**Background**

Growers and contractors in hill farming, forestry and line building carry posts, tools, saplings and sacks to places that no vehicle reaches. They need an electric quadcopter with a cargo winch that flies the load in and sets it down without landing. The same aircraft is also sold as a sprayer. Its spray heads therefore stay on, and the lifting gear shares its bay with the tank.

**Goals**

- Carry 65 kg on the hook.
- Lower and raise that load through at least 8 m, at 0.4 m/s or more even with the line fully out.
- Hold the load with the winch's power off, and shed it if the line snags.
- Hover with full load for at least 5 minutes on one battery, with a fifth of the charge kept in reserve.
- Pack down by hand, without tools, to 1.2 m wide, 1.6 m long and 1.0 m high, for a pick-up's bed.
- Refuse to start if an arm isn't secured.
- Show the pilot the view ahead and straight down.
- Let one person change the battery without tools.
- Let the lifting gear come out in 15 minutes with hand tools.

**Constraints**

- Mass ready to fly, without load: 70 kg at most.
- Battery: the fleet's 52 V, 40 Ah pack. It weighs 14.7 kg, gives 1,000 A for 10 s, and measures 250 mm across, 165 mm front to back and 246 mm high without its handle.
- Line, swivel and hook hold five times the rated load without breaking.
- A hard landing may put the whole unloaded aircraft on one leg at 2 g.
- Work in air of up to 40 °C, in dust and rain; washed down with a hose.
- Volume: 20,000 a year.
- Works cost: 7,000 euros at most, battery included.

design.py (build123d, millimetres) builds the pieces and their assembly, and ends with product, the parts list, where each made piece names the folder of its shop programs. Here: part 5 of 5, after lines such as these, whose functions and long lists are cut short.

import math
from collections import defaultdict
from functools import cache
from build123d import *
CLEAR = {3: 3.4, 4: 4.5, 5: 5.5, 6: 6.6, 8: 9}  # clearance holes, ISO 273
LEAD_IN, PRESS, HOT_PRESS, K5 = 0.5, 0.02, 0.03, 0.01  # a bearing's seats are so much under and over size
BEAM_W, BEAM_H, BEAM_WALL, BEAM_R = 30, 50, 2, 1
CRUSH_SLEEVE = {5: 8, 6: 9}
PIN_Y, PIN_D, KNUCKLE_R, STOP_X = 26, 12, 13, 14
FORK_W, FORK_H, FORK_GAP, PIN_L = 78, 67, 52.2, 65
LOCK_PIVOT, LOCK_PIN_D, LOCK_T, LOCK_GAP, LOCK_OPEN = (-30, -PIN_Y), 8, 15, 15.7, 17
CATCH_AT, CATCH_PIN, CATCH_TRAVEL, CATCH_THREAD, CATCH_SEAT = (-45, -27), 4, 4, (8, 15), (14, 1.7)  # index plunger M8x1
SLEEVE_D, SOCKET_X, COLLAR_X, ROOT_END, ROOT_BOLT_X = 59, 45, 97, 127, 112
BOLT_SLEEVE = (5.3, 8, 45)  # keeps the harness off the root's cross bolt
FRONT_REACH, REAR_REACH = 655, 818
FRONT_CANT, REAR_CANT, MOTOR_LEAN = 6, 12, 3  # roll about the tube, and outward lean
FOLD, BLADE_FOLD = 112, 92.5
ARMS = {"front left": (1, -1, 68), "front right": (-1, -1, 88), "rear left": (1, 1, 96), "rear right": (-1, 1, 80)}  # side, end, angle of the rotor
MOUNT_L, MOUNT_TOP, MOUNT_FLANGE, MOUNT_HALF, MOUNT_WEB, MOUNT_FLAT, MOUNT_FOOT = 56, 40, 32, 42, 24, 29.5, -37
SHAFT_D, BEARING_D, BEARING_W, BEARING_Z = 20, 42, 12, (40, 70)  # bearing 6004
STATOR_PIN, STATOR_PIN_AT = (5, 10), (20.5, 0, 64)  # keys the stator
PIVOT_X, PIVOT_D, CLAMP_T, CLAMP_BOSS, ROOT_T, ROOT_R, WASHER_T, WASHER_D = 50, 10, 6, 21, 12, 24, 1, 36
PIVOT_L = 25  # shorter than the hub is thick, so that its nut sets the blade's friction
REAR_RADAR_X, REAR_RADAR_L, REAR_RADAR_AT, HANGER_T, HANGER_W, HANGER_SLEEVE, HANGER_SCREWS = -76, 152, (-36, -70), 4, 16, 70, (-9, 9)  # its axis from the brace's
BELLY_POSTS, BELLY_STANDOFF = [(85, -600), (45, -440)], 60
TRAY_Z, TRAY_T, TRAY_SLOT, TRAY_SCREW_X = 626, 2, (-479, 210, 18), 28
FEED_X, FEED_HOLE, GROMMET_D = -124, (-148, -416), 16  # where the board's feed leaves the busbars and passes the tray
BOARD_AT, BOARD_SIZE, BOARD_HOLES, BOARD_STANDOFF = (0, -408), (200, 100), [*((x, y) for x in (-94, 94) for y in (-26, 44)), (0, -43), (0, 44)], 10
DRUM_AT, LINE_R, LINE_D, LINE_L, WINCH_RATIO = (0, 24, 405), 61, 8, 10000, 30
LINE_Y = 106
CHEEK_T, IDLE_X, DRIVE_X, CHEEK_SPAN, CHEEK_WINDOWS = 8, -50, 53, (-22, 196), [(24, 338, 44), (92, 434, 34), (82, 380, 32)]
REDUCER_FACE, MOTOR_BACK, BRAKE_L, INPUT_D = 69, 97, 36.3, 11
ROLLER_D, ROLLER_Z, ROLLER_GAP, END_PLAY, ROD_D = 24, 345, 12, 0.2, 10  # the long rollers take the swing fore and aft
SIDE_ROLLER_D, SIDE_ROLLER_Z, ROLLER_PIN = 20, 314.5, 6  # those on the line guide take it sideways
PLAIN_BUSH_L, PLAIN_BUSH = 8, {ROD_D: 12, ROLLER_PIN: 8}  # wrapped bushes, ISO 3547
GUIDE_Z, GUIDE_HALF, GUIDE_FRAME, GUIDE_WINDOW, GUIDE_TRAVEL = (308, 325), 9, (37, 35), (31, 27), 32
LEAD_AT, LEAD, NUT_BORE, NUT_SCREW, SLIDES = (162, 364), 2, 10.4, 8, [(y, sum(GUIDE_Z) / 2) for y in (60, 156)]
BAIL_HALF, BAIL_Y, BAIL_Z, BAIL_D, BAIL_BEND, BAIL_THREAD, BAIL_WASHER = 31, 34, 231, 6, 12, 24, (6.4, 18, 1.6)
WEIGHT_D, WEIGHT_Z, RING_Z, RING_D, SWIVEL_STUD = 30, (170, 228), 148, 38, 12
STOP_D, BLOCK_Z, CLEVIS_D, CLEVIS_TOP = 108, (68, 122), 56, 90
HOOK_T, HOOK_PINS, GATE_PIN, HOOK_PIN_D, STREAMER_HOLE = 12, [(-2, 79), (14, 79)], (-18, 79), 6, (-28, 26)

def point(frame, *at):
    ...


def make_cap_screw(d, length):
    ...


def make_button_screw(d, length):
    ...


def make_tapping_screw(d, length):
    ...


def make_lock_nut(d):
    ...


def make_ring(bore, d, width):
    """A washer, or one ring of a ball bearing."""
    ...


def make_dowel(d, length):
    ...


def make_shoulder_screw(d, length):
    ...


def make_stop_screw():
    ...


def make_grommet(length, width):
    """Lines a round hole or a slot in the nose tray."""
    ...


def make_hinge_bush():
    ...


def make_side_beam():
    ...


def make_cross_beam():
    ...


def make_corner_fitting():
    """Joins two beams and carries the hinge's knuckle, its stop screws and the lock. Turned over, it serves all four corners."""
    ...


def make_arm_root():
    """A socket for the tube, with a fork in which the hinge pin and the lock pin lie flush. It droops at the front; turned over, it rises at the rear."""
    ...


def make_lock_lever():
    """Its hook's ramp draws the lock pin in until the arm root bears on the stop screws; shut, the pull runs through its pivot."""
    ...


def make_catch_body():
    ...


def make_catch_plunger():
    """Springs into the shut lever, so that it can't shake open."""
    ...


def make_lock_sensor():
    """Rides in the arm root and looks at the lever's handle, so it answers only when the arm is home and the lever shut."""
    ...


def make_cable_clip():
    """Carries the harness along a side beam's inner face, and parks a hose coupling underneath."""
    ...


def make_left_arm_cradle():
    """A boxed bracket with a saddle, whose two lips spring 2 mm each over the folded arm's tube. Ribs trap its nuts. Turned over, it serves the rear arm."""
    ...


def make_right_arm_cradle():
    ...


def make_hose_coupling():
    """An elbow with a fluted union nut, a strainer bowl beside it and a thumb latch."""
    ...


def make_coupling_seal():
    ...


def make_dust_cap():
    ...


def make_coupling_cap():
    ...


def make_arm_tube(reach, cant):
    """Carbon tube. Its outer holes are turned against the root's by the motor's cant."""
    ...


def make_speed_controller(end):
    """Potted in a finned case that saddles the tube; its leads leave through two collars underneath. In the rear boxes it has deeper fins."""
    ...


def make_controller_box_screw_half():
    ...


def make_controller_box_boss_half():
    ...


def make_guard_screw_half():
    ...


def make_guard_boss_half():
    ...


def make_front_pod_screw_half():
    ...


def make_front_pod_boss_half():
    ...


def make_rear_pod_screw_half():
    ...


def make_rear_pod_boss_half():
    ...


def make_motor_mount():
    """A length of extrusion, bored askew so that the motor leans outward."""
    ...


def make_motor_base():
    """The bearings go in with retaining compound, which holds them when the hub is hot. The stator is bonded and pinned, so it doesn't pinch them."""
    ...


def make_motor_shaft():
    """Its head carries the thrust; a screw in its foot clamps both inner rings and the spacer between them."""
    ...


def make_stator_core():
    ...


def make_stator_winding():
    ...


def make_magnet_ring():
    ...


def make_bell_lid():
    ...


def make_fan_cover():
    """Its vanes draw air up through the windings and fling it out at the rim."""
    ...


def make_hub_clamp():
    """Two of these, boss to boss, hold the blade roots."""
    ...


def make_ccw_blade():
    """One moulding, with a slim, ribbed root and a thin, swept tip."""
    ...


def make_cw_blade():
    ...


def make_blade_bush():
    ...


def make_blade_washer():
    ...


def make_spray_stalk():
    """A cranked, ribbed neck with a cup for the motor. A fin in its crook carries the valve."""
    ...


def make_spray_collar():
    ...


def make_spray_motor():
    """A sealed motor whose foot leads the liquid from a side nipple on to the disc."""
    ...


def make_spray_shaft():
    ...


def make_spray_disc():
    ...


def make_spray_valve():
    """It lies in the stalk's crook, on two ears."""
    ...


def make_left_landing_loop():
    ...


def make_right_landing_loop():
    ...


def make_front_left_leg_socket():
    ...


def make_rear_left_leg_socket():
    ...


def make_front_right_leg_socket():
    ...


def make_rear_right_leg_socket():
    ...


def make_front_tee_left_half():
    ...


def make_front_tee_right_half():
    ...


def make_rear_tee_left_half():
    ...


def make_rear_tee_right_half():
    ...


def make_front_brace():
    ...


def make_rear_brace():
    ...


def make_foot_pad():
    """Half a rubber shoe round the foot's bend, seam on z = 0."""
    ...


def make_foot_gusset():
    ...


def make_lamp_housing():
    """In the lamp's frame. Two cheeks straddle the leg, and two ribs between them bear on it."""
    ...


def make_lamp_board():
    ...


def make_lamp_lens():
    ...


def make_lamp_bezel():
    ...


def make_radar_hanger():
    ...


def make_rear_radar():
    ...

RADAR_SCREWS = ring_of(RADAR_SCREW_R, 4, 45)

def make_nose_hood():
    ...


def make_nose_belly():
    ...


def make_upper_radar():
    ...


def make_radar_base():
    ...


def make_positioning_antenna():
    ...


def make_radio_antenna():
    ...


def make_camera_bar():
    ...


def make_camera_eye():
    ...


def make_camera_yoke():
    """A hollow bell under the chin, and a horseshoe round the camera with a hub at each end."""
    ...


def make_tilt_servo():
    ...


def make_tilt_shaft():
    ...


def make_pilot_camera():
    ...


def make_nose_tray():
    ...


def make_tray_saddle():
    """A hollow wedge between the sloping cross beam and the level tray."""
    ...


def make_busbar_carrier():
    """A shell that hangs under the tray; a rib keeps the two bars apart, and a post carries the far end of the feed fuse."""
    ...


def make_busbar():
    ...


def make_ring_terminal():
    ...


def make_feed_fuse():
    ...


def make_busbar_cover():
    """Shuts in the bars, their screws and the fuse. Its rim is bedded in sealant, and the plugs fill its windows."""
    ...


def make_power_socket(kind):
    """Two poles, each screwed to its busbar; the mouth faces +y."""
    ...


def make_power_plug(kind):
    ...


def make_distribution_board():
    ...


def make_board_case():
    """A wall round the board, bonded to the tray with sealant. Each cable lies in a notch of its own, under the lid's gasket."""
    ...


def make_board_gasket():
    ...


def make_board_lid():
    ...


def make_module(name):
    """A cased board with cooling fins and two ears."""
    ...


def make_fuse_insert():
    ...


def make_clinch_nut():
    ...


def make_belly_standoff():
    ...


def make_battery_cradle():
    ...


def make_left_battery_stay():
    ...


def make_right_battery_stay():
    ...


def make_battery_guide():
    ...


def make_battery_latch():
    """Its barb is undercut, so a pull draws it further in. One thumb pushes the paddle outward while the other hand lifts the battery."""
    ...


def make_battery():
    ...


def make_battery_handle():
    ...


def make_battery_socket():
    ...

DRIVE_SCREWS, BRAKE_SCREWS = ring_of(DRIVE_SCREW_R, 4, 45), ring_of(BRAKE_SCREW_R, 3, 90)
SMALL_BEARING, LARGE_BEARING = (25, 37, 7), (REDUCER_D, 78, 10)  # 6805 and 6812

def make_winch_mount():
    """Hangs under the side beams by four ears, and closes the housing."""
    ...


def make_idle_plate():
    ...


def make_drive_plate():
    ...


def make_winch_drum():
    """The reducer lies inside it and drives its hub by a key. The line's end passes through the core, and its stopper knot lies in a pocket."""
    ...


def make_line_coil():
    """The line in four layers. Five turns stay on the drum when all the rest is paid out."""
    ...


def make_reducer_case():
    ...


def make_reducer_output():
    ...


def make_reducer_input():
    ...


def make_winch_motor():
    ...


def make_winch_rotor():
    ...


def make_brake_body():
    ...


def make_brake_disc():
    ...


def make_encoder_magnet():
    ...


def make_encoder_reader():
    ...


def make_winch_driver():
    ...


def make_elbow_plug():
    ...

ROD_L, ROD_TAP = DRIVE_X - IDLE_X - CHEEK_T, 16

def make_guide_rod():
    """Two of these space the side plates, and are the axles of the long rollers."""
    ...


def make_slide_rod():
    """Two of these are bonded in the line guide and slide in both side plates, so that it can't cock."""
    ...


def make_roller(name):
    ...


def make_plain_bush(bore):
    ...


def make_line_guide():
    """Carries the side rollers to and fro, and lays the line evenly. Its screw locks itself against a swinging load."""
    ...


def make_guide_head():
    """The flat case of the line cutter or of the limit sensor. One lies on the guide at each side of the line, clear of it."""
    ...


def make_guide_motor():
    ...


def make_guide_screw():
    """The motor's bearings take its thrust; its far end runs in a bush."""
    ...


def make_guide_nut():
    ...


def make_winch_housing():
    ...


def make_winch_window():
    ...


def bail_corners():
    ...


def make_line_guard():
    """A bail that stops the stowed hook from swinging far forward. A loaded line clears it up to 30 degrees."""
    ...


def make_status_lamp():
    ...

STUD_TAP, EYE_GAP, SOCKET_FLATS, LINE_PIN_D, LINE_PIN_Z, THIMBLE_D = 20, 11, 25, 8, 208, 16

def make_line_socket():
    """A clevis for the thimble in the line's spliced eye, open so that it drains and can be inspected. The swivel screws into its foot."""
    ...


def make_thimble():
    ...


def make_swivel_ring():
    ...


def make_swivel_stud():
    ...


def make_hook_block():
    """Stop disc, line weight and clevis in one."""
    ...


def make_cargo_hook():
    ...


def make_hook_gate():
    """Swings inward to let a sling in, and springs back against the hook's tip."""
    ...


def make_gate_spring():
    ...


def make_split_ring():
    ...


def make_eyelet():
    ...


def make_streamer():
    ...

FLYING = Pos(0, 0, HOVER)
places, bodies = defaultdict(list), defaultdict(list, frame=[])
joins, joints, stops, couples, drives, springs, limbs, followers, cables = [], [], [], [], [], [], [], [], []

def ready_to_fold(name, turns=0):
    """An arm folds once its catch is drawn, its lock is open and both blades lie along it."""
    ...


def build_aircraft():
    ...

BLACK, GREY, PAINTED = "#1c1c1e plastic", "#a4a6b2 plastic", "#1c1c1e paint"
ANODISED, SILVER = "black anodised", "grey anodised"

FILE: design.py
MADE = [("aluminium 6061-T6", ANODISED, ["Side beam", "Cross beam", "Motor mount", "Front brace", "Rear brace", "Left landing loop", "Right landing loop", "Idle plate", "Drive plate",
                                         "Line guide", "Long roller", "Side roller"]),
        ("aluminium 7075-T6", ANODISED, ["Corner fitting", "Arm root", "Lock lever", "Winch mount", "Winch drum"]),
        ("aluminium 6061-T6", SILVER, ["Motor base", "Bell lid", "Blade bush"]),
        ("aluminium 7075-T6", SILVER, ["Hub clamp"]),
        ("aluminium 5052-H32", ANODISED, ["Nose tray", "Battery cradle", "Left battery stay", "Right battery stay", "Foot gusset", "Lamp bezel", "Board lid"]),
        ("stainless steel 420", "stainless steel", ["Motor shaft"]),
        ("stainless steel 303", "stainless steel", ["Guide rod", "Slide rod"]),
        ("stainless steel 304", PAINTED, ["Line guard"]),
        ("steel C45", PAINTED, ["Line socket", "Hook block", "Hook gate"]),
        ("alloy steel 42CrMo4", PAINTED, ["Cargo hook"]),
        ("copper", "tin", ["Busbar"]),
        ("PA6-GF30", "#3a3a42 plastic", ["CCW blade", "CW blade"]),
        ("PA6-GF30", BLACK, ["Guard screw half", "Guard boss half", "Front pod screw half", "Front pod boss half", "Rear pod screw half", "Rear pod boss half"]),
        ("PA6-GF30", "#4a4a52 plastic", ["Controller box screw half", "Controller box boss half"]),
        ("PA6-GF30", GREY, ["Fan cover"]),
        ("ASA", GREY, ["Nose hood", "Nose belly"]),
        ("ASA", BLACK, ["Winch housing"]),
        ("rubber EPDM", "black rubber", ["Foot pad"]),
        ("foam", "black foam", ["Board gasket"]),
        ("aluminium A380", PAINTED, ["Front left leg socket", "Front right leg socket", "Rear left leg socket", "Rear right leg socket"]),
        ("PA6-GF30", BLACK, ["Cable clip", "Left arm cradle", "Right arm cradle", "Spray stalk", "Spray disc", "Lamp housing", "Radar hanger", "Camera yoke", "Tray saddle",
                             "Front tee left half", "Front tee right half", "Rear tee left half", "Rear tee right half", "Battery guide", "Battery latch"]),
        ("PA6-GF30 V0", BLACK, ["Busbar carrier", "Busbar cover", "Board case"]),
        ("PA6", "#d9622b plastic", ["Spray collar", "Coupling cap"]),
        ("acetal (POM)", "white plastic", ["Blade washer"]),
        ("acrylic", "white plastic", ["Lamp lens"]),
        ("acrylic", "clear", ["Winch window"]),
        ("fabric", "#d41f3c fabric", ["Streamer"]),
        ("FR4", "green paint", ["Distribution board"]),
        ("FR4", "white paint", ["Lamp board"]),
        ("stainless steel 304", "stainless steel", ["Gate spring"])]
SCREW_STANDARDS = {"Cap screw": "ISO4762", "Button screw": "ISO7380", "Bright screw": "ISO7380", "Tapping screw": "TAPPING", "Lock nut": "ISO10511"}
PITCH = {3: 0.5, 4: 0.7, 5: 0.8, 6: 1, 8: 1.25, 10: 1.5, 12: 1.75}


def thread(d, z, at=(0, 0), male=False, pitch=None):
    return {"male": male, "d": d, "pitch": pitch or PITCH[d], "from": [*at, z[0]], "to": [*at, z[1]]}


def bought(name, material, finish, grams, *threads):
    return {"bought": name, "material": material, "finish": finish, "grams": grams, **({"threads": list(threads)} if threads else {})}


def list_pieces():
    pieces = {name: {"folder": name.lower().replace(" ", "_"), "material": material, "finish": finish} for material, finish, names in MADE for name in names}
    for name in places:
        kind, _, size = name.rpartition(" ")
        if kind in SCREW_STANDARDS:
            pieces[name] = {"bought": f"{SCREW_STANDARDS[kind]} {size}", "finish": "stainless steel" if kind == "Bright screw" else "black zinc steel"}
        if kind == "Crush sleeve":
            pieces[name] = bought(f"plain spacer tube for {size}", "aluminium", "aluminium", round(0.08 * int(size.split("x")[1])))
    for name, (_, end, _) in ARMS.items():
        length = (REAR_REACH if end > 0 else FRONT_REACH) + MOUNT_L // 2 - SOCKET_X
        pieces[f"{name.capitalize()} arm tube"] = bought(f"carbon fibre tube 50 x 46 x {length}, drilled {name.split()[1]}", "carbon fibre epoxy", "#2a2a2e plastic", round(0.47 * length))
    pieces["Line guard"]["threads"] = [thread(BAIL_D, (end.Z, end.Z - BAIL_THREAD), (end.X, end.Y), male=True) for end in bail_corners()[::3]]
    for ring, grams in (("inner", 24), ("outer", 45)):
        pieces[f"Stub bearing {ring} ring"] = {"bought": "BEARING 6805"}
        pieces[f"Motor bearing {ring} ring"] = bought("ball bearing 6004-2RS C4, 20 x 42 x 12", "bearing steel 100Cr6", "steel", grams)
    stator, reducer = "wound outrunner motor stator 150 x 20, 36 slots, 65 rpm/V, 52 V 4 kW, 10 kW for 10 s", "planetary reducer 60 mm, 30:1, 55 N m, 99 N m peak, 165 N m at an emergency stop"
    motor, brake = "brushless pancake motor 48 V 600 W, 1.6 N m, 3500 rpm, Hall sensors, steel back face", "power-off disc brake, 4 N m, 24 V 20 W, for an 11 mm shaft"
    stepper, spray = "NEMA 23 closed-loop stepper 24 V, 1 N m, with multi-turn absolute encoder, 900 N thrust bearings and lead screw Tr8 x 2", "sealed brushless atomiser motor 52 V 100 W, 10000 rpm"
    servo, swivel, battery = "tilt servo 12 V, 0.2 N m", "ball-bearing ring swivel, two M12 studs, 8 kN", "lithium battery pack 14S 52 V 40 Ah, 1000 A for 10 s, with protection, thermistor and main switch"
    radar, stereo, large = "phased-array radar 12 V 12 W, upright", "stereo vision camera 5 V", "ball bearing 6812-2RS, 60 x 78 x 10"
    plunger, coupling = "low-profile index plunger M8x1, flat 16 mm button, pin 4, travel 4", "elbow hose coupling with strainer and O-rings, 8 mm"
    steel, alloy = "steel", "aluminium"
    return pieces | {
        "Hinge pin": bought("hardened dowel pin 12 m6 x 65, ISO 8734, stainless", "stainless steel 420", "blackened steel", 57),
        "Hinge bush": bought("flanged composite bush 12 x 14 x 12, flange 20", "bronze with PTFE lining", "tin-plated steel", 5),
        "Blade pivot": bought("shoulder screw 10 x 25, M8, ISO 7379, 12.9", "alloy steel 12.9", "black zinc flake steel", 29, thread(8, (0, -13), male=True)),
        "Lock pivot": bought("hardened dowel pin 8 m6 x 50, ISO 8734, stainless", "stainless steel 420", "blackened steel", 19),
        "Stop screw": {"bought": "ISO4026 M6x10"}, "Lock spring washer": {"bought": "DIN137 M8"}, "Stator pin": {"bought": "ISO2338 5x10"}, "Camera pivot": {"bought": "ISO2338 4x24"},
        "Hook pin": bought("roll pin 6 x 40, ISO 8752", "spring steel", "blackened steel", 5),
        "Line pin": bought("shoulder screw 8 x 25, M6, ISO 7379, A2", "stainless steel 304", "stainless steel", 17, thread(6, (0, -11), male=True)),
        "Thimble": bought("solid round thimble for 8 mm rope, bore 8.2", alloy, ANODISED, 7),
        "Bearing spacer": bought("ground spacer ring 20 x 25 x 18", steel, "steel", 24), "Stalk washer": {"bought": "ISO7089 M5"},
        "Guard washer": bought("large or penny washer ISO7093 M6, 18 x 1.6, zinc steel", steel, "black zinc steel", 3),
        "Grommet": bought("rubber grommet for a 16 mm hole, 16 x 12, 2 mm panel", "rubber", "black rubber", 1) | {"flexible": True},
        "Edge grommet": bought("rubber grommet strip for a 2 mm panel, 440 long", "rubber", "black rubber", 9) | {"flexible": True},
        "Ring terminal": bought("insulated cable lug M5 for 6 mm2", "copper, tinned", "tin", 2),
        "Feed fuse": bought("bolt-down MIDI fuse 50 A 70 V", "copper, tinned", "tin", 6), "Fuse insert": {"bought": "INSERT M5x9.5"},
        "Clinch nut": {"bought": "CLINCH M4"}, "Board standoff": {"bought": f"STANDOFF M3x{BOARD_STANDOFF}"},
        "Shaft washer": bought("large washer 8.4 x 24 x 2, ISO 7093", steel, "stainless steel", 6),
        "Belly standoff": bought("hexagon standoff M4 x 60", "brass", "nickel", 19, thread(4, (0, 10)), thread(4, (BELLY_STANDOFF, BELLY_STANDOFF - 10))),
        "Lock sensor": bought("inductive proximity sensor, plain barrel 6.5 x 18, 12 V, 3 mm on all metals, PNP, normally open", "stainless steel 304", "stainless steel", 4),
        "Bolt sleeve": bought("plain nylon spacer tube 5.3 x 8 x 45", "PA6", "white plastic", 1.5),
        "Catch body": bought(plunger, "zinc steel", "zinc steel", 6, thread(CATCH_THREAD[0], (0, -CATCH_THREAD[1]), male=True, pitch=1)), "Catch plunger": bought(plunger, steel, BLACK, 6),
        "Hose coupling": bought(coupling, "PP", BLACK, 55), "Coupling seal": bought(coupling, "rubber FKM", "black rubber", 0.2), "Dust cap": bought("dust cap 14, on a lanyard", "PP", BLACK, 2),
        **{f"{which} speed controller": bought(f"brushless speed controller 14S, 200 A, 360 A peak, isolated PWM input and telemetry, potted, {fins} fins", alloy, SILVER, 450)
           for which, fins in (("Front", "low"), ("Rear", "deep"))},
        "Stator core": bought(stator, "electrical steel", "grey steel", 560), "Stator winding": bought(stator, "copper", "copper", 440),
        "Magnet ring": bought("outrunner motor rotor ring 160 x 37, 42 magnets", "steel and NdFeB", "#9a99a0 paint", 440),
        "Spray motor": bought(spray, alloy, BLACK, 230), "Spray shaft": bought(spray, "stainless steel 304", "stainless steel", 13, thread(3, (-12, -4))),
        "Spray valve": bought("diaphragm anti-drip check valve, 8 mm", "PP", BLACK, 35),
        "Radar base": bought(radar, alloy, "#4a4a55 paint", 180, *(thread(4, (0, 10), at) for at in RADAR_SCREWS)), "Upper radar": bought(radar, "PC", GREY, 470),
        "Rear radar": bought("phased-array radar 12 V 12 W, lying", "PC", "#77767f plastic", 650, *(thread(4, z, (0, y)) for y in HANGER_SCREWS for z in ((0, 8), (REAR_RADAR_L, REAR_RADAR_L - 8)))),
        "Positioning antenna": bought("helical RTK antenna, M8 stud", "PC", GREY, 40, thread(8, (0, -14), male=True)),
        "Radio antenna": bought("radio antenna 2.4 and 5.8 GHz, M6 stud", "PC", BLACK, 18, thread(6, (0, 11), male=True)),
        "Camera bar": bought(stereo, alloy, "#7d7d88 paint", 120), "Camera eye": bought(stereo, "PC", "#0c0c12 plastic", 10),
        "Pilot camera": bought("pilot camera 12 V, coaxial video output", alloy, BLACK, 30), "Tilt servo": bought(servo, alloy, BLACK, 18), "Tilt shaft": bought(servo, steel, "steel", 4),
        "Avionics module": bought("sealed flight controller, two 12 V inputs, with damped inertial sensors, compass and barometer", alloy, SILVER, 260),
        "Radio module": bought("sealed radio and video link with RTK receiver, 12 V", alloy, SILVER, 110), "Spray module": bought("sealed two-channel spray motor driver 52 V, CAN, fused", alloy, SILVER, 120),
        "Main power socket": bought("two-pole busbar socket 500 A, 1000 A for 10 s", "PA6-GF30", "#d9a520 plastic", 95),
        "Main power plug": bought("sealed keyed two-pole plug 500 A, 1000 A for 10 s", "PA6-GF30", BLACK, 80),
        "Arm power socket": bought("two-pole busbar socket 150 A, 250 A for 10 s", "PA6-GF30", "#d9a520 plastic", 40),
        "Arm power plug": bought("sealed keyed two-pole plug 150 A, 250 A for 10 s", "PA6-GF30", BLACK, 30),
        "Battery": bought(battery, "cased pouch cells", "#58585e plastic", 14400), "Battery handle": bought(battery, "PA6-GF30", BLACK, 300),
        "Battery socket": bought("anti-spark connector with six floating blades, 60 V, 500 A, 1000 A for 10 s", "PA6-GF30", BLACK, 220),
        "Reducer case": bought(reducer, steel, "steel", 720), "Reducer output": bought(reducer, steel, "steel", 380), "Reducer input": bought(reducer, steel, "steel", 40),
        "Winch motor": bought(motor, alloy, ANODISED, 430, *(thread(4, (MOTOR_BACK, MOTOR_BACK - 10), at) for at in BRAKE_SCREWS)), "Winch rotor": bought(motor, steel, "steel", 230),
        "Brake body": bought(brake, "mild steel S235", "zinc steel", 820), "Brake disc": bought(brake, "steel hub, lined disc", "dark grey steel", 80),
        "Drum bearing inner ring": bought(large, "bearing steel 100Cr6", "steel", 45), "Drum bearing outer ring": bought(large, "bearing steel 100Cr6", "steel", 60),
        "Line coil": bought("braided UHMWPE rope 8 mm x 12 m, 50 kN", "rope", "#5a5a58 fabric", 420),
        "Encoder magnet": bought("diametric encoder magnet 20 x 6", "NdFeB", "nickel", 14), "Encoder reader": bought("on-axis magnetic encoder 5 V, 14 bit, multi-turn", alloy, BLACK, 30),
        "Winch driver": bought("servo drive 52 V 25 A, CAN, with 24 V brake and stepper outputs; logic, sensors and cutter on a 12 V input of their own", alloy, SILVER, 240),
        "Elbow plug": bought("keyed elbow plug, two poles of 30 A and four of 5 A", "PA6", BLACK, 35),
        "Guide motor": bought(stepper, alloy, PAINTED, 600),
        "Guide screw": bought(stepper, "stainless steel 304", "steel", 45, thread(8, (3, ROD_L + CHEEK_T - LEAD_IN), male=True, pitch=2)),
        "Guide nut": bought("flanged lead screw nut Tr8 x 2", "brass", "brass", 14, thread(8, (3.5, -11.5), pitch=2)),
        "Line cutter": bought("line cutter 12 V 24 W, with a hot wire that swings out", "ceramic", "white plastic", 25), "Status lamp": bought("LED status lamp 12 V, green", "PC", "#2fd08a plastic", 5),
        "Limit sensor": bought("flat inductive limit sensor 12 V, 5 mm, sensing along its edge, PNP, normally closed", "PBT", BLACK, 16),
        "Line marker": bought("crimp sleeve 8 x 10 x 12", "stainless steel 304", "stainless steel", 3), "Roller pin": {"bought": "ISO2338 6x70"},
        **{f"Plain bush {bore}": bought(f"wrapped composite bush {bore} x {d} x {PLAIN_BUSH_L}", "bronze with PTFE lining", "tin-plated steel", bore / 5) for bore, d in PLAIN_BUSH.items()},
        "Split ring": bought("split ring 24, wire 1.6", "spring steel", "nickel", 1), "Eyelet": bought("eyelet 5.6 x 11", "brass", "nickel", 1),
        "Swivel ring": bought(swivel, "stainless steel 316", "dark grey steel", 62, thread(SWIVEL_STUD, (WEIGHT_Z[0], WEIGHT_Z[0] + 14), male=True)),
        "Swivel stud": bought(swivel, "stainless steel 316", "dark grey steel", 26, thread(SWIVEL_STUD, (BLOCK_Z[1], BLOCK_Z[1] - 14), male=True))}


def at_work(turns, **moves):
    spinning = [*(f"{name} rotor" for name in ARMS), "left spray disc", "right spray disc"]
    return {"move": {**{name: 360 * turns for name in spinning}, **{name.replace("_", " "): value for name, value in moves.items()}}, "seconds": 1.4, "steady": True}


def packing_up(turns):
    blades_in = {joint: value for name in ARMS for joint, value in ready_to_fold(name, turns).items()}
    arms_in = {f"{name} fold": FOLD for name in ARMS}
    return [{"move": {f"{name} catch": CATCH_TRAVEL for name in ARMS}, "seconds": 0.2}, {"move": blades_in, "seconds": 0.8}, {"move": arms_in, "seconds": 1.4}]


if __name__ == "__main__":
    order = build_aircraft()

    def copies(name, piece):
        return [place * piece for place in places[name]]

    assembly = Compound(children=[
        *copies("Cross beam", make_cross_beam()),  # Cross beam
        *copies("Crush sleeve M5x48", make_ring(CLEAR[5], CRUSH_SLEEVE[5], BEAM_H - BEAM_WALL)),  # Crush sleeve M5x48
        *copies("Corner fitting", make_corner_fitting()),  # Corner fitting
        *copies("Hinge bush", make_hinge_bush()),  # Hinge bush
        *copies("Lock sensor", make_lock_sensor()),  # Lock sensor
        *copies("Button screw M6x12", make_button_screw(6, 12)),  # Button screw M6x12
        *copies("Side beam", make_side_beam()),  # Side beam
        *copies("Crush sleeve M6x28", make_ring(CLEAR[6], CRUSH_SLEEVE[6], BEAM_W - BEAM_WALL)),  # Crush sleeve M6x28
        *copies("Crush sleeve M6x48", make_ring(CLEAR[6], CRUSH_SLEEVE[6], BEAM_H - BEAM_WALL)),  # Crush sleeve M6x48
        *copies("Crush sleeve M5x28", make_ring(CLEAR[5], CRUSH_SLEEVE[5], BEAM_W - BEAM_WALL)),  # Crush sleeve M5x28
        *copies("Left arm cradle", make_left_arm_cradle()),  # Left arm cradle
        *copies("Cable clip", make_cable_clip()),  # Cable clip
        *copies("Lock nut M5", make_lock_nut(5)),  # Lock nut M5
        *copies("Cap screw M5x45", make_cap_screw(5, 45)),  # Cap screw M5x45
        *copies("Hose coupling", make_hose_coupling()),  # Hose coupling
        *copies("Coupling seal", make_coupling_seal()),  # Coupling seal
        *copies("Coupling cap", make_coupling_cap()),  # Coupling cap
        *copies("Right arm cradle", make_right_arm_cradle()),  # Right arm cradle
        *copies("Dust cap", make_dust_cap()),  # Dust cap
        *copies("Left landing loop", make_left_landing_loop()),  # Left landing loop
        *copies("Foot pad", make_foot_pad()),  # Foot pad
        *copies("Button screw M4x40", make_button_screw(4, 40)),  # Button screw M4x40
        *copies("Lock nut M4", make_lock_nut(4)),  # Lock nut M4
        *copies("Button screw M4x20", make_button_screw(4, 20)),  # Button screw M4x20
        *copies("Front tee left half", make_front_tee_left_half()),  # Front tee left half
        *copies("Front tee right half", make_front_tee_right_half()),  # Front tee right half
        *copies("Lamp housing", make_lamp_housing()),  # Lamp housing
        *copies("Lamp board", make_lamp_board()),  # Lamp board
        *copies("Tapping screw 3.5x9.5", make_tapping_screw(3.5, 9.5)),  # Tapping screw 3.5x9.5
        *copies("Lamp lens", make_lamp_lens()),  # Lamp lens
        *copies("Lamp bezel", make_lamp_bezel()),  # Lamp bezel
        *copies("Front left leg socket", make_front_left_leg_socket()),  # Front left leg socket
        *copies("Rear tee left half", make_rear_tee_left_half()),  # Rear tee left half
        *copies("Rear tee right half", make_rear_tee_right_half()),  # Rear tee right half
        *copies("Rear left leg socket", make_rear_left_leg_socket()),  # Rear left leg socket
        *copies("Right landing loop", make_right_landing_loop()),  # Right landing loop
        *copies("Foot gusset", make_foot_gusset()),  # Foot gusset
        *copies("Front right leg socket", make_front_right_leg_socket()),  # Front right leg socket
        *copies("Rear right leg socket", make_rear_right_leg_socket()),  # Rear right leg socket
        *copies("Rear brace", make_rear_brace()),  # Rear brace
        *copies("Radar hanger", make_radar_hanger()),  # Radar hanger
        *copies("Button screw M4x35", make_button_screw(4, 35)),  # Button screw M4x35
        *copies("Rear radar", make_rear_radar()),  # Rear radar
        *copies("Button screw M4x12", make_button_screw(4, 12)),  # Button screw M4x12
        *copies("Front brace", make_front_brace()),  # Front brace
        *copies("Front left arm tube", make_arm_tube(FRONT_REACH, FRONT_CANT)),  # Front left arm tube
        *copies("Arm root", make_arm_root()),  # Arm root
        *copies("Bolt sleeve", make_ring(*BOLT_SLEEVE)),  # Bolt sleeve
        *copies("Cap screw M5x70", make_cap_screw(5, 70)),  # Cap screw M5x70
        *copies("Motor mount", make_motor_mount()),  # Motor mount
        *copies("Motor base", make_motor_base()),  # Motor base
        *copies("Motor bearing outer ring", make_ring(27.2, BEARING_D, BEARING_W)),  # Motor bearing outer ring
        *copies("Motor bearing inner ring", make_ring(SHAFT_D, 27, BEARING_W)),  # Motor bearing inner ring
        *copies("Bearing spacer", make_ring(SHAFT_D + 0.1, 25, BEARING_Z[1] - BEARING_Z[0] - BEARING_W)),  # Bearing spacer
        *copies("Stator pin", make_dowel(*STATOR_PIN)),  # Stator pin
        *copies("Stator core", make_stator_core()),  # Stator core
        *copies("Stator winding", make_stator_winding()),  # Stator winding
        *copies("Bell lid", make_bell_lid()),  # Bell lid
        *copies("Motor shaft", make_motor_shaft()),  # Motor shaft
        *copies("Magnet ring", make_magnet_ring()),  # Magnet ring
        *copies("Fan cover", make_fan_cover()),  # Fan cover
        *copies("Button screw M3x8", make_button_screw(3, 8)),  # Button screw M3x8
        *copies("Shaft washer", make_ring(8.4, 24, 2)),  # Shaft washer
        *copies("Button screw M8x16", make_button_screw(8, 16)),  # Button screw M8x16
        *copies("Cap screw M6x16", make_cap_screw(6, 16)),  # Cap screw M6x16
        *copies("Front speed controller", make_speed_controller(-1)),  # Front speed controller
        *copies("Rear speed controller", make_speed_controller(1)),  # Rear speed controller
        *copies("Controller box boss half", make_controller_box_boss_half()),  # Controller box boss half
        *copies("Controller box screw half", make_controller_box_screw_half()),  # Controller box screw half
        *copies("Guard boss half", make_guard_boss_half()),  # Guard boss half
        *copies("Guard screw half", make_guard_screw_half()),  # Guard screw half
        *copies("Tapping screw 3.5x13", make_tapping_screw(3.5, 13)),  # Tapping screw 3.5x13

        *copies("Front pod boss half", make_front_pod_boss_half()),  # Front pod boss half
        *copies("Button screw M4x10", make_button_screw(4, 10)),  # Button screw M4x10
        *copies("Front pod screw half", make_front_pod_screw_half()),  # Front pod screw half
        *copies("Stop screw", make_stop_screw()),  # Stop screw
        *copies("Hinge pin", make_dowel(PIN_D, PIN_L)),  # Hinge pin
        *copies("Lock lever", make_lock_lever()),  # Lock lever
        *copies("Lock spring washer", make_ring(8.4, 16, 0.5)),  # Lock spring washer
        *copies("Lock pivot", make_dowel(LOCK_PIN_D, BEAM_H)),  # Lock pivot
        *copies("Lock nut M6", make_lock_nut(6)),  # Lock nut M6
        *copies("Catch body", make_catch_body()),  # Catch body
        *copies("Catch plunger", make_catch_plunger()),  # Catch plunger
        *copies("Front right arm tube", make_arm_tube(FRONT_REACH, -FRONT_CANT)),  # Front right arm tube
        *copies("Rear left arm tube", make_arm_tube(REAR_REACH, REAR_CANT)),  # Rear left arm tube
        *copies("Spray stalk", make_spray_stalk()),  # Spray stalk
        *copies("Spray collar", make_spray_collar()),  # Spray collar
        *copies("Spray motor", make_spray_motor()),  # Spray motor
        *copies("Spray shaft", make_spray_shaft()),  # Spray shaft
        *copies("Tapping screw 3.5x25", make_tapping_screw(3.5, 25)),  # Tapping screw 3.5x25
        *copies("Spray disc", make_spray_disc()),  # Spray disc
        *copies("Spray valve", make_spray_valve()),  # Spray valve
        *copies("Stalk washer", make_ring(5.3, 10, 1)),  # Stalk washer
        *copies("Cap screw M5x16", make_cap_screw(5, 16)),  # Cap screw M5x16
        *copies("Rear pod boss half", make_rear_pod_boss_half()),  # Rear pod boss half
        *copies("Rear pod screw half", make_rear_pod_screw_half()),  # Rear pod screw half
        *copies("Rear right arm tube", make_arm_tube(REAR_REACH, -REAR_CANT)),  # Rear right arm tube
        *copies("Tray saddle", make_tray_saddle()),  # Tray saddle
        *copies("Cap screw M5x65", make_cap_screw(5, 65)),  # Cap screw M5x65
        *copies("Nose tray", make_nose_tray()),  # Nose tray
        *copies("Clinch nut", make_clinch_nut()),  # Clinch nut
        *copies("Board standoff", make_ring(3, 4.2, BOARD_STANDOFF)),  # Board standoff
        *copies("Grommet", make_grommet(GROMMET_D, GROMMET_D)),  # Grommet
        *copies("Edge grommet", make_grommet(*TRAY_SLOT[1:])),  # Edge grommet
        *copies("Belly standoff", make_belly_standoff()),  # Belly standoff
        *copies("Busbar carrier", make_busbar_carrier()),  # Busbar carrier
        *copies("Busbar", make_busbar()),  # Busbar
        *copies("Ring terminal", make_ring_terminal()),  # Ring terminal
        *copies("Fuse insert", make_fuse_insert()),  # Fuse insert
        *copies("Feed fuse", make_feed_fuse()),  # Feed fuse
        *copies("Busbar cover", make_busbar_cover()),  # Busbar cover
        *copies("Button screw M5x8", make_button_screw(5, 8)),  # Button screw M5x8
        *copies("Main power socket", make_power_socket("Main")),  # Main power socket
        *copies("Arm power socket", make_power_socket("Arm")),  # Arm power socket
        *copies("Cap screw M5x25", make_cap_screw(5, 25)),  # Cap screw M5x25
        *copies("Distribution board", make_distribution_board()),  # Distribution board
        *copies("Board case", make_board_case()),  # Board case
        *copies("Board gasket", make_board_gasket()),  # Board gasket
        *copies("Board lid", make_board_lid()),  # Board lid
        *copies("Avionics module", make_module("Avionics module")),  # Avionics module
        *copies("Radio module", make_module("Radio module")),  # Radio module
        *copies("Spray module", make_module("Spray module")),  # Spray module
        *copies("Cap screw M5x40", make_cap_screw(5, 40)),  # Cap screw M5x40
        *copies("Main power plug", make_power_plug("Main")),  # Main power plug
        *copies("Arm power plug", make_power_plug("Arm")),  # Arm power plug
        *copies("Nose hood", make_nose_hood()),  # Nose hood
        *copies("Radar base", make_radar_base()),  # Radar base
        *copies("Upper radar", make_upper_radar()),  # Upper radar
        *copies("Positioning antenna", make_positioning_antenna()),  # Positioning antenna
        *copies("Lock nut M8", make_lock_nut(8)),  # Lock nut M8
        *copies("Camera bar", make_camera_bar()),  # Camera bar
        *copies("Camera eye", make_camera_eye()),  # Camera eye
        *copies("Bright screw M4x25", make_button_screw(4, 25)),  # Bright screw M4x25
        *copies("Bright screw M4x10", make_button_screw(4, 10)),  # Bright screw M4x10
        *copies("Nose belly", make_nose_belly()),  # Nose belly
        *copies("Radio antenna", make_radio_antenna()),  # Radio antenna
        *copies("Camera yoke", make_camera_yoke()),  # Camera yoke
        *copies("Pilot camera", make_pilot_camera()),  # Pilot camera
        *copies("Camera pivot", make_dowel(4, 24)),  # Camera pivot
        *copies("Tilt servo", make_tilt_servo()),  # Tilt servo
        *copies("Tilt shaft", make_tilt_shaft()),  # Tilt shaft
        *copies("Drive plate", make_drive_plate()),  # Drive plate
        *copies("Reducer case", make_reducer_case()),  # Reducer case
        *copies("Reducer output", make_reducer_output()),  # Reducer output
        *copies("Reducer input", make_reducer_input()),  # Reducer input
        *copies("Winch motor", make_winch_motor()),  # Winch motor
        *copies("Winch rotor", make_winch_rotor()),  # Winch rotor
        *copies("Cap screw M5x20", make_cap_screw(5, 20)),  # Cap screw M5x20
        *copies("Brake body", make_brake_body()),  # Brake body
        *copies("Brake disc", make_brake_disc()),  # Brake disc
        *copies("Button screw M4x45", make_button_screw(4, 45)),  # Button screw M4x45
        *copies("Drum bearing inner ring", make_ring(LARGE_BEARING[0], 66, LARGE_BEARING[2])),  # Drum bearing inner ring
        *copies("Drum bearing outer ring", make_ring(66.2, *LARGE_BEARING[1:])),  # Drum bearing outer ring
        *copies("Winch drum", make_winch_drum()),  # Winch drum
        *copies("Encoder magnet", make_encoder_magnet()),  # Encoder magnet
        *copies("Line coil", make_line_coil()),  # Line coil
        *copies("Guide rod", make_guide_rod()),  # Guide rod
        *copies("Long roller", make_roller("Long roller")),  # Long roller
        *copies("Side roller", make_roller("Side roller")),  # Side roller
        *copies("Plain bush 10", make_plain_bush(ROD_D)),  # Plain bush 10
        *copies("Plain bush 6", make_plain_bush(ROLLER_PIN)),  # Plain bush 6
        *copies("Roller pin", make_dowel(ROLLER_PIN, 2 * GUIDE_FRAME[1])),  # Roller pin
        *copies("Slide rod", make_slide_rod()),  # Slide rod
        *copies("Line guide", make_line_guide()),  # Line guide
        *copies("Guide nut", make_guide_nut()),  # Guide nut
        *copies("Line cutter", make_guide_head()),  # Line cutter
        *copies("Idle plate", make_idle_plate()),  # Idle plate
        *copies("Stub bearing outer ring", make_ring(29, *SMALL_BEARING[1:])),  # Stub bearing outer ring
        *copies("Stub bearing inner ring", make_ring(SMALL_BEARING[0], 28.8, SMALL_BEARING[2])),  # Stub bearing inner ring
        *copies("Guide motor", make_guide_motor()),  # Guide motor
        *copies("Guide screw", make_guide_screw()),  # Guide screw
        *copies("Button screw M3x12", make_button_screw(3, 12)),  # Button screw M3x12
        *copies("Encoder reader", make_encoder_reader()),  # Encoder reader
        *copies("Winch driver", make_winch_driver()),  # Winch driver
        *copies("Winch mount", make_winch_mount()),  # Winch mount
        *copies("Winch housing", make_winch_housing()),  # Winch housing
        *copies("Winch window", make_winch_window()),  # Winch window
        *copies("Status lamp", make_status_lamp()),  # Status lamp
        *copies("Limit sensor", make_guide_head()),  # Limit sensor
        *copies("Line guard", make_line_guard()),  # Line guard
        *copies("Guard washer", make_ring(*BAIL_WASHER)),  # Guard washer
        *copies("Elbow plug", make_elbow_plug()),  # Elbow plug
        *copies("Cap screw M6x65", make_cap_screw(6, 65)),  # Cap screw M6x65
        *copies("Hook block", make_hook_block()),  # Hook block
        *copies("Cargo hook", make_cargo_hook()),  # Cargo hook
        *copies("Gate spring", make_gate_spring()),  # Gate spring
        *copies("Hook gate", make_hook_gate()),  # Hook gate
        *copies("Hook pin", make_ring(3.6, HOOK_PIN_D, 40)),  # Hook pin
        *copies("Split ring", make_split_ring()),  # Split ring
        *copies("Eyelet", make_eyelet()),  # Eyelet
        *copies("Streamer", make_streamer()),  # Streamer
        *copies("Swivel ring", make_swivel_ring()),  # Swivel ring
        *copies("Swivel stud", make_swivel_stud()),  # Swivel stud
        *copies("Line socket", make_line_socket()),  # Line socket
        *copies("Thimble", make_thimble()),  # Thimble
        *copies("Line pin", make_shoulder_screw(LINE_PIN_D, SOCKET_FLATS)),  # Line pin
        *copies("Line marker", make_ring(LINE_D, LINE_D + 2, 12)),  # Line marker
        *copies("Hub clamp", make_hub_clamp()),  # Hub clamp
        *copies("Blade pivot", make_shoulder_screw(PIVOT_D, PIVOT_L)),  # Blade pivot
        *copies("Blade washer", make_blade_washer()),  # Blade washer
        *copies("Blade bush", make_blade_bush()),  # Blade bush
        *copies("CW blade", make_cw_blade()),  # CW blade
        *copies("Cap screw M6x40", make_cap_screw(6, 40)),  # Cap screw M6x40
        *copies("CCW blade", make_ccw_blade()),  # CCW blade
        *copies("Battery cradle", make_battery_cradle()),  # Battery cradle
        *copies("Left battery stay", make_left_battery_stay()),  # Left battery stay
        *copies("Right battery stay", make_right_battery_stay()),  # Right battery stay
        *copies("Button screw M6x16", make_button_screw(6, 16)),  # Button screw M6x16
        *copies("Button screw M6x45", make_button_screw(6, 45)),  # Button screw M6x45
        *copies("Battery latch", make_battery_latch()),  # Battery latch
        *copies("Battery guide", make_battery_guide()),  # Battery guide
        *copies("Battery socket", make_battery_socket()),  # Battery socket
        *copies("Battery", make_battery()),  # Battery
        *copies("Battery handle", make_battery_handle()),  # Battery handle
    ])

    product = {
        "name": "Heavy-lift cargo winch quadcopter",
        "yearly": 20000,  # the aircraft is mass-made, with a tank or with this lifting unit in its bay
        "pieces": list_pieces(), "bodies": bodies, "joins": joins, "joints": joints, "stops": stops, "couples": couples, "drives": drives, "springs": springs, "limbs": limbs, "followers": followers,
        "tools": [{"on": "Cargo hook-1", "at": point(FLYING, 0, LINE_Y, 14), "payload_kg": 65}],
        "carries": [{"on": ["Cargo hook-1"], "newtons": 640}],
        "balances": True,
        # Rails: 52 V (59 V when full), 330 A in loaded hover and 850 A at peak, from the battery's main switch by two 50 mm2 silicone leads to the busbars;
        #   52 V, 30 A by a 50 A fuse on the plus bar and two 6 mm2 leads to the distribution board; three 12 V rails of 3.3 A from its converters: flight (1.5 A),
        #   accessories (2.9 A) and payload (2.3 A while cutting); 24 V, 4 A for the brake and the guide motor, made in the winch driver. Every outlet has its fuse.
        # Avionics: the "avionics" cable, with the flight rail, the payload rail in reserve, and all signals. It feeds and reads the radio module, the stereo camera
        #   and the tilt servo by one cable each. The antennas and the pilot camera's coaxial video lead go to the radio module.
        # Rotor motors (163 A rated, 306 A peak): a speed controller on each arm (200 A, 360 A peak), fed with 90 A, 210 A at peak, by two 16 mm2 leads from its plug
        #   on the busbars; its own PWM and telemetry lines in the "arm" cable; three 16 mm2 phase leads to the stator. They have no brakes and no encoders.
        # Lock sensors: a "lock" cable and an input each. Arming needs all four high, so an open lock, an arm ajar or a broken lead blocks it.
        # Winch motor, brake, encoder, guide motor with its encoder, cutter, limit sensor and status lamp: the winch driver, one cable each. The "winch" cable brings
        #   52 V (30 A fuse); the "winch control" cable brings the payload CAN bus and 12 V for logic, sensors, lamp and cutter, so the line can be cut with the drive dead.
        # Spray motors: the spray module, one fused channel and one cable each; the "spray" cable brings it 52 V and the other end of the payload CAN bus.
        # Radars (on a CAN bus of their own), lamps and pilot camera: the accessories rail. Each bus is one line, terminated in the two units at its ends.
        # There is no stop button: the drives stop by command, and the battery's main switch cuts them all.
        "cables": cables,
        "order": order,
        "show": [at_work(4, drum=900, guide_screw=900 * LINE_D / LEAD, camera_tilt=80), at_work(8, drum=1100, guide_screw=1100 * LINE_D / LEAD, hook_swivel=180),
                 at_work(12, drum=0, guide_screw=0, camera_tilt=0, hook_swivel=360), *packing_up(12)],
        "spec": {"grams": 59000, "volts": 52, "watts": 16000},  # estimates: mass with battery and winch, power in loaded hover
    }
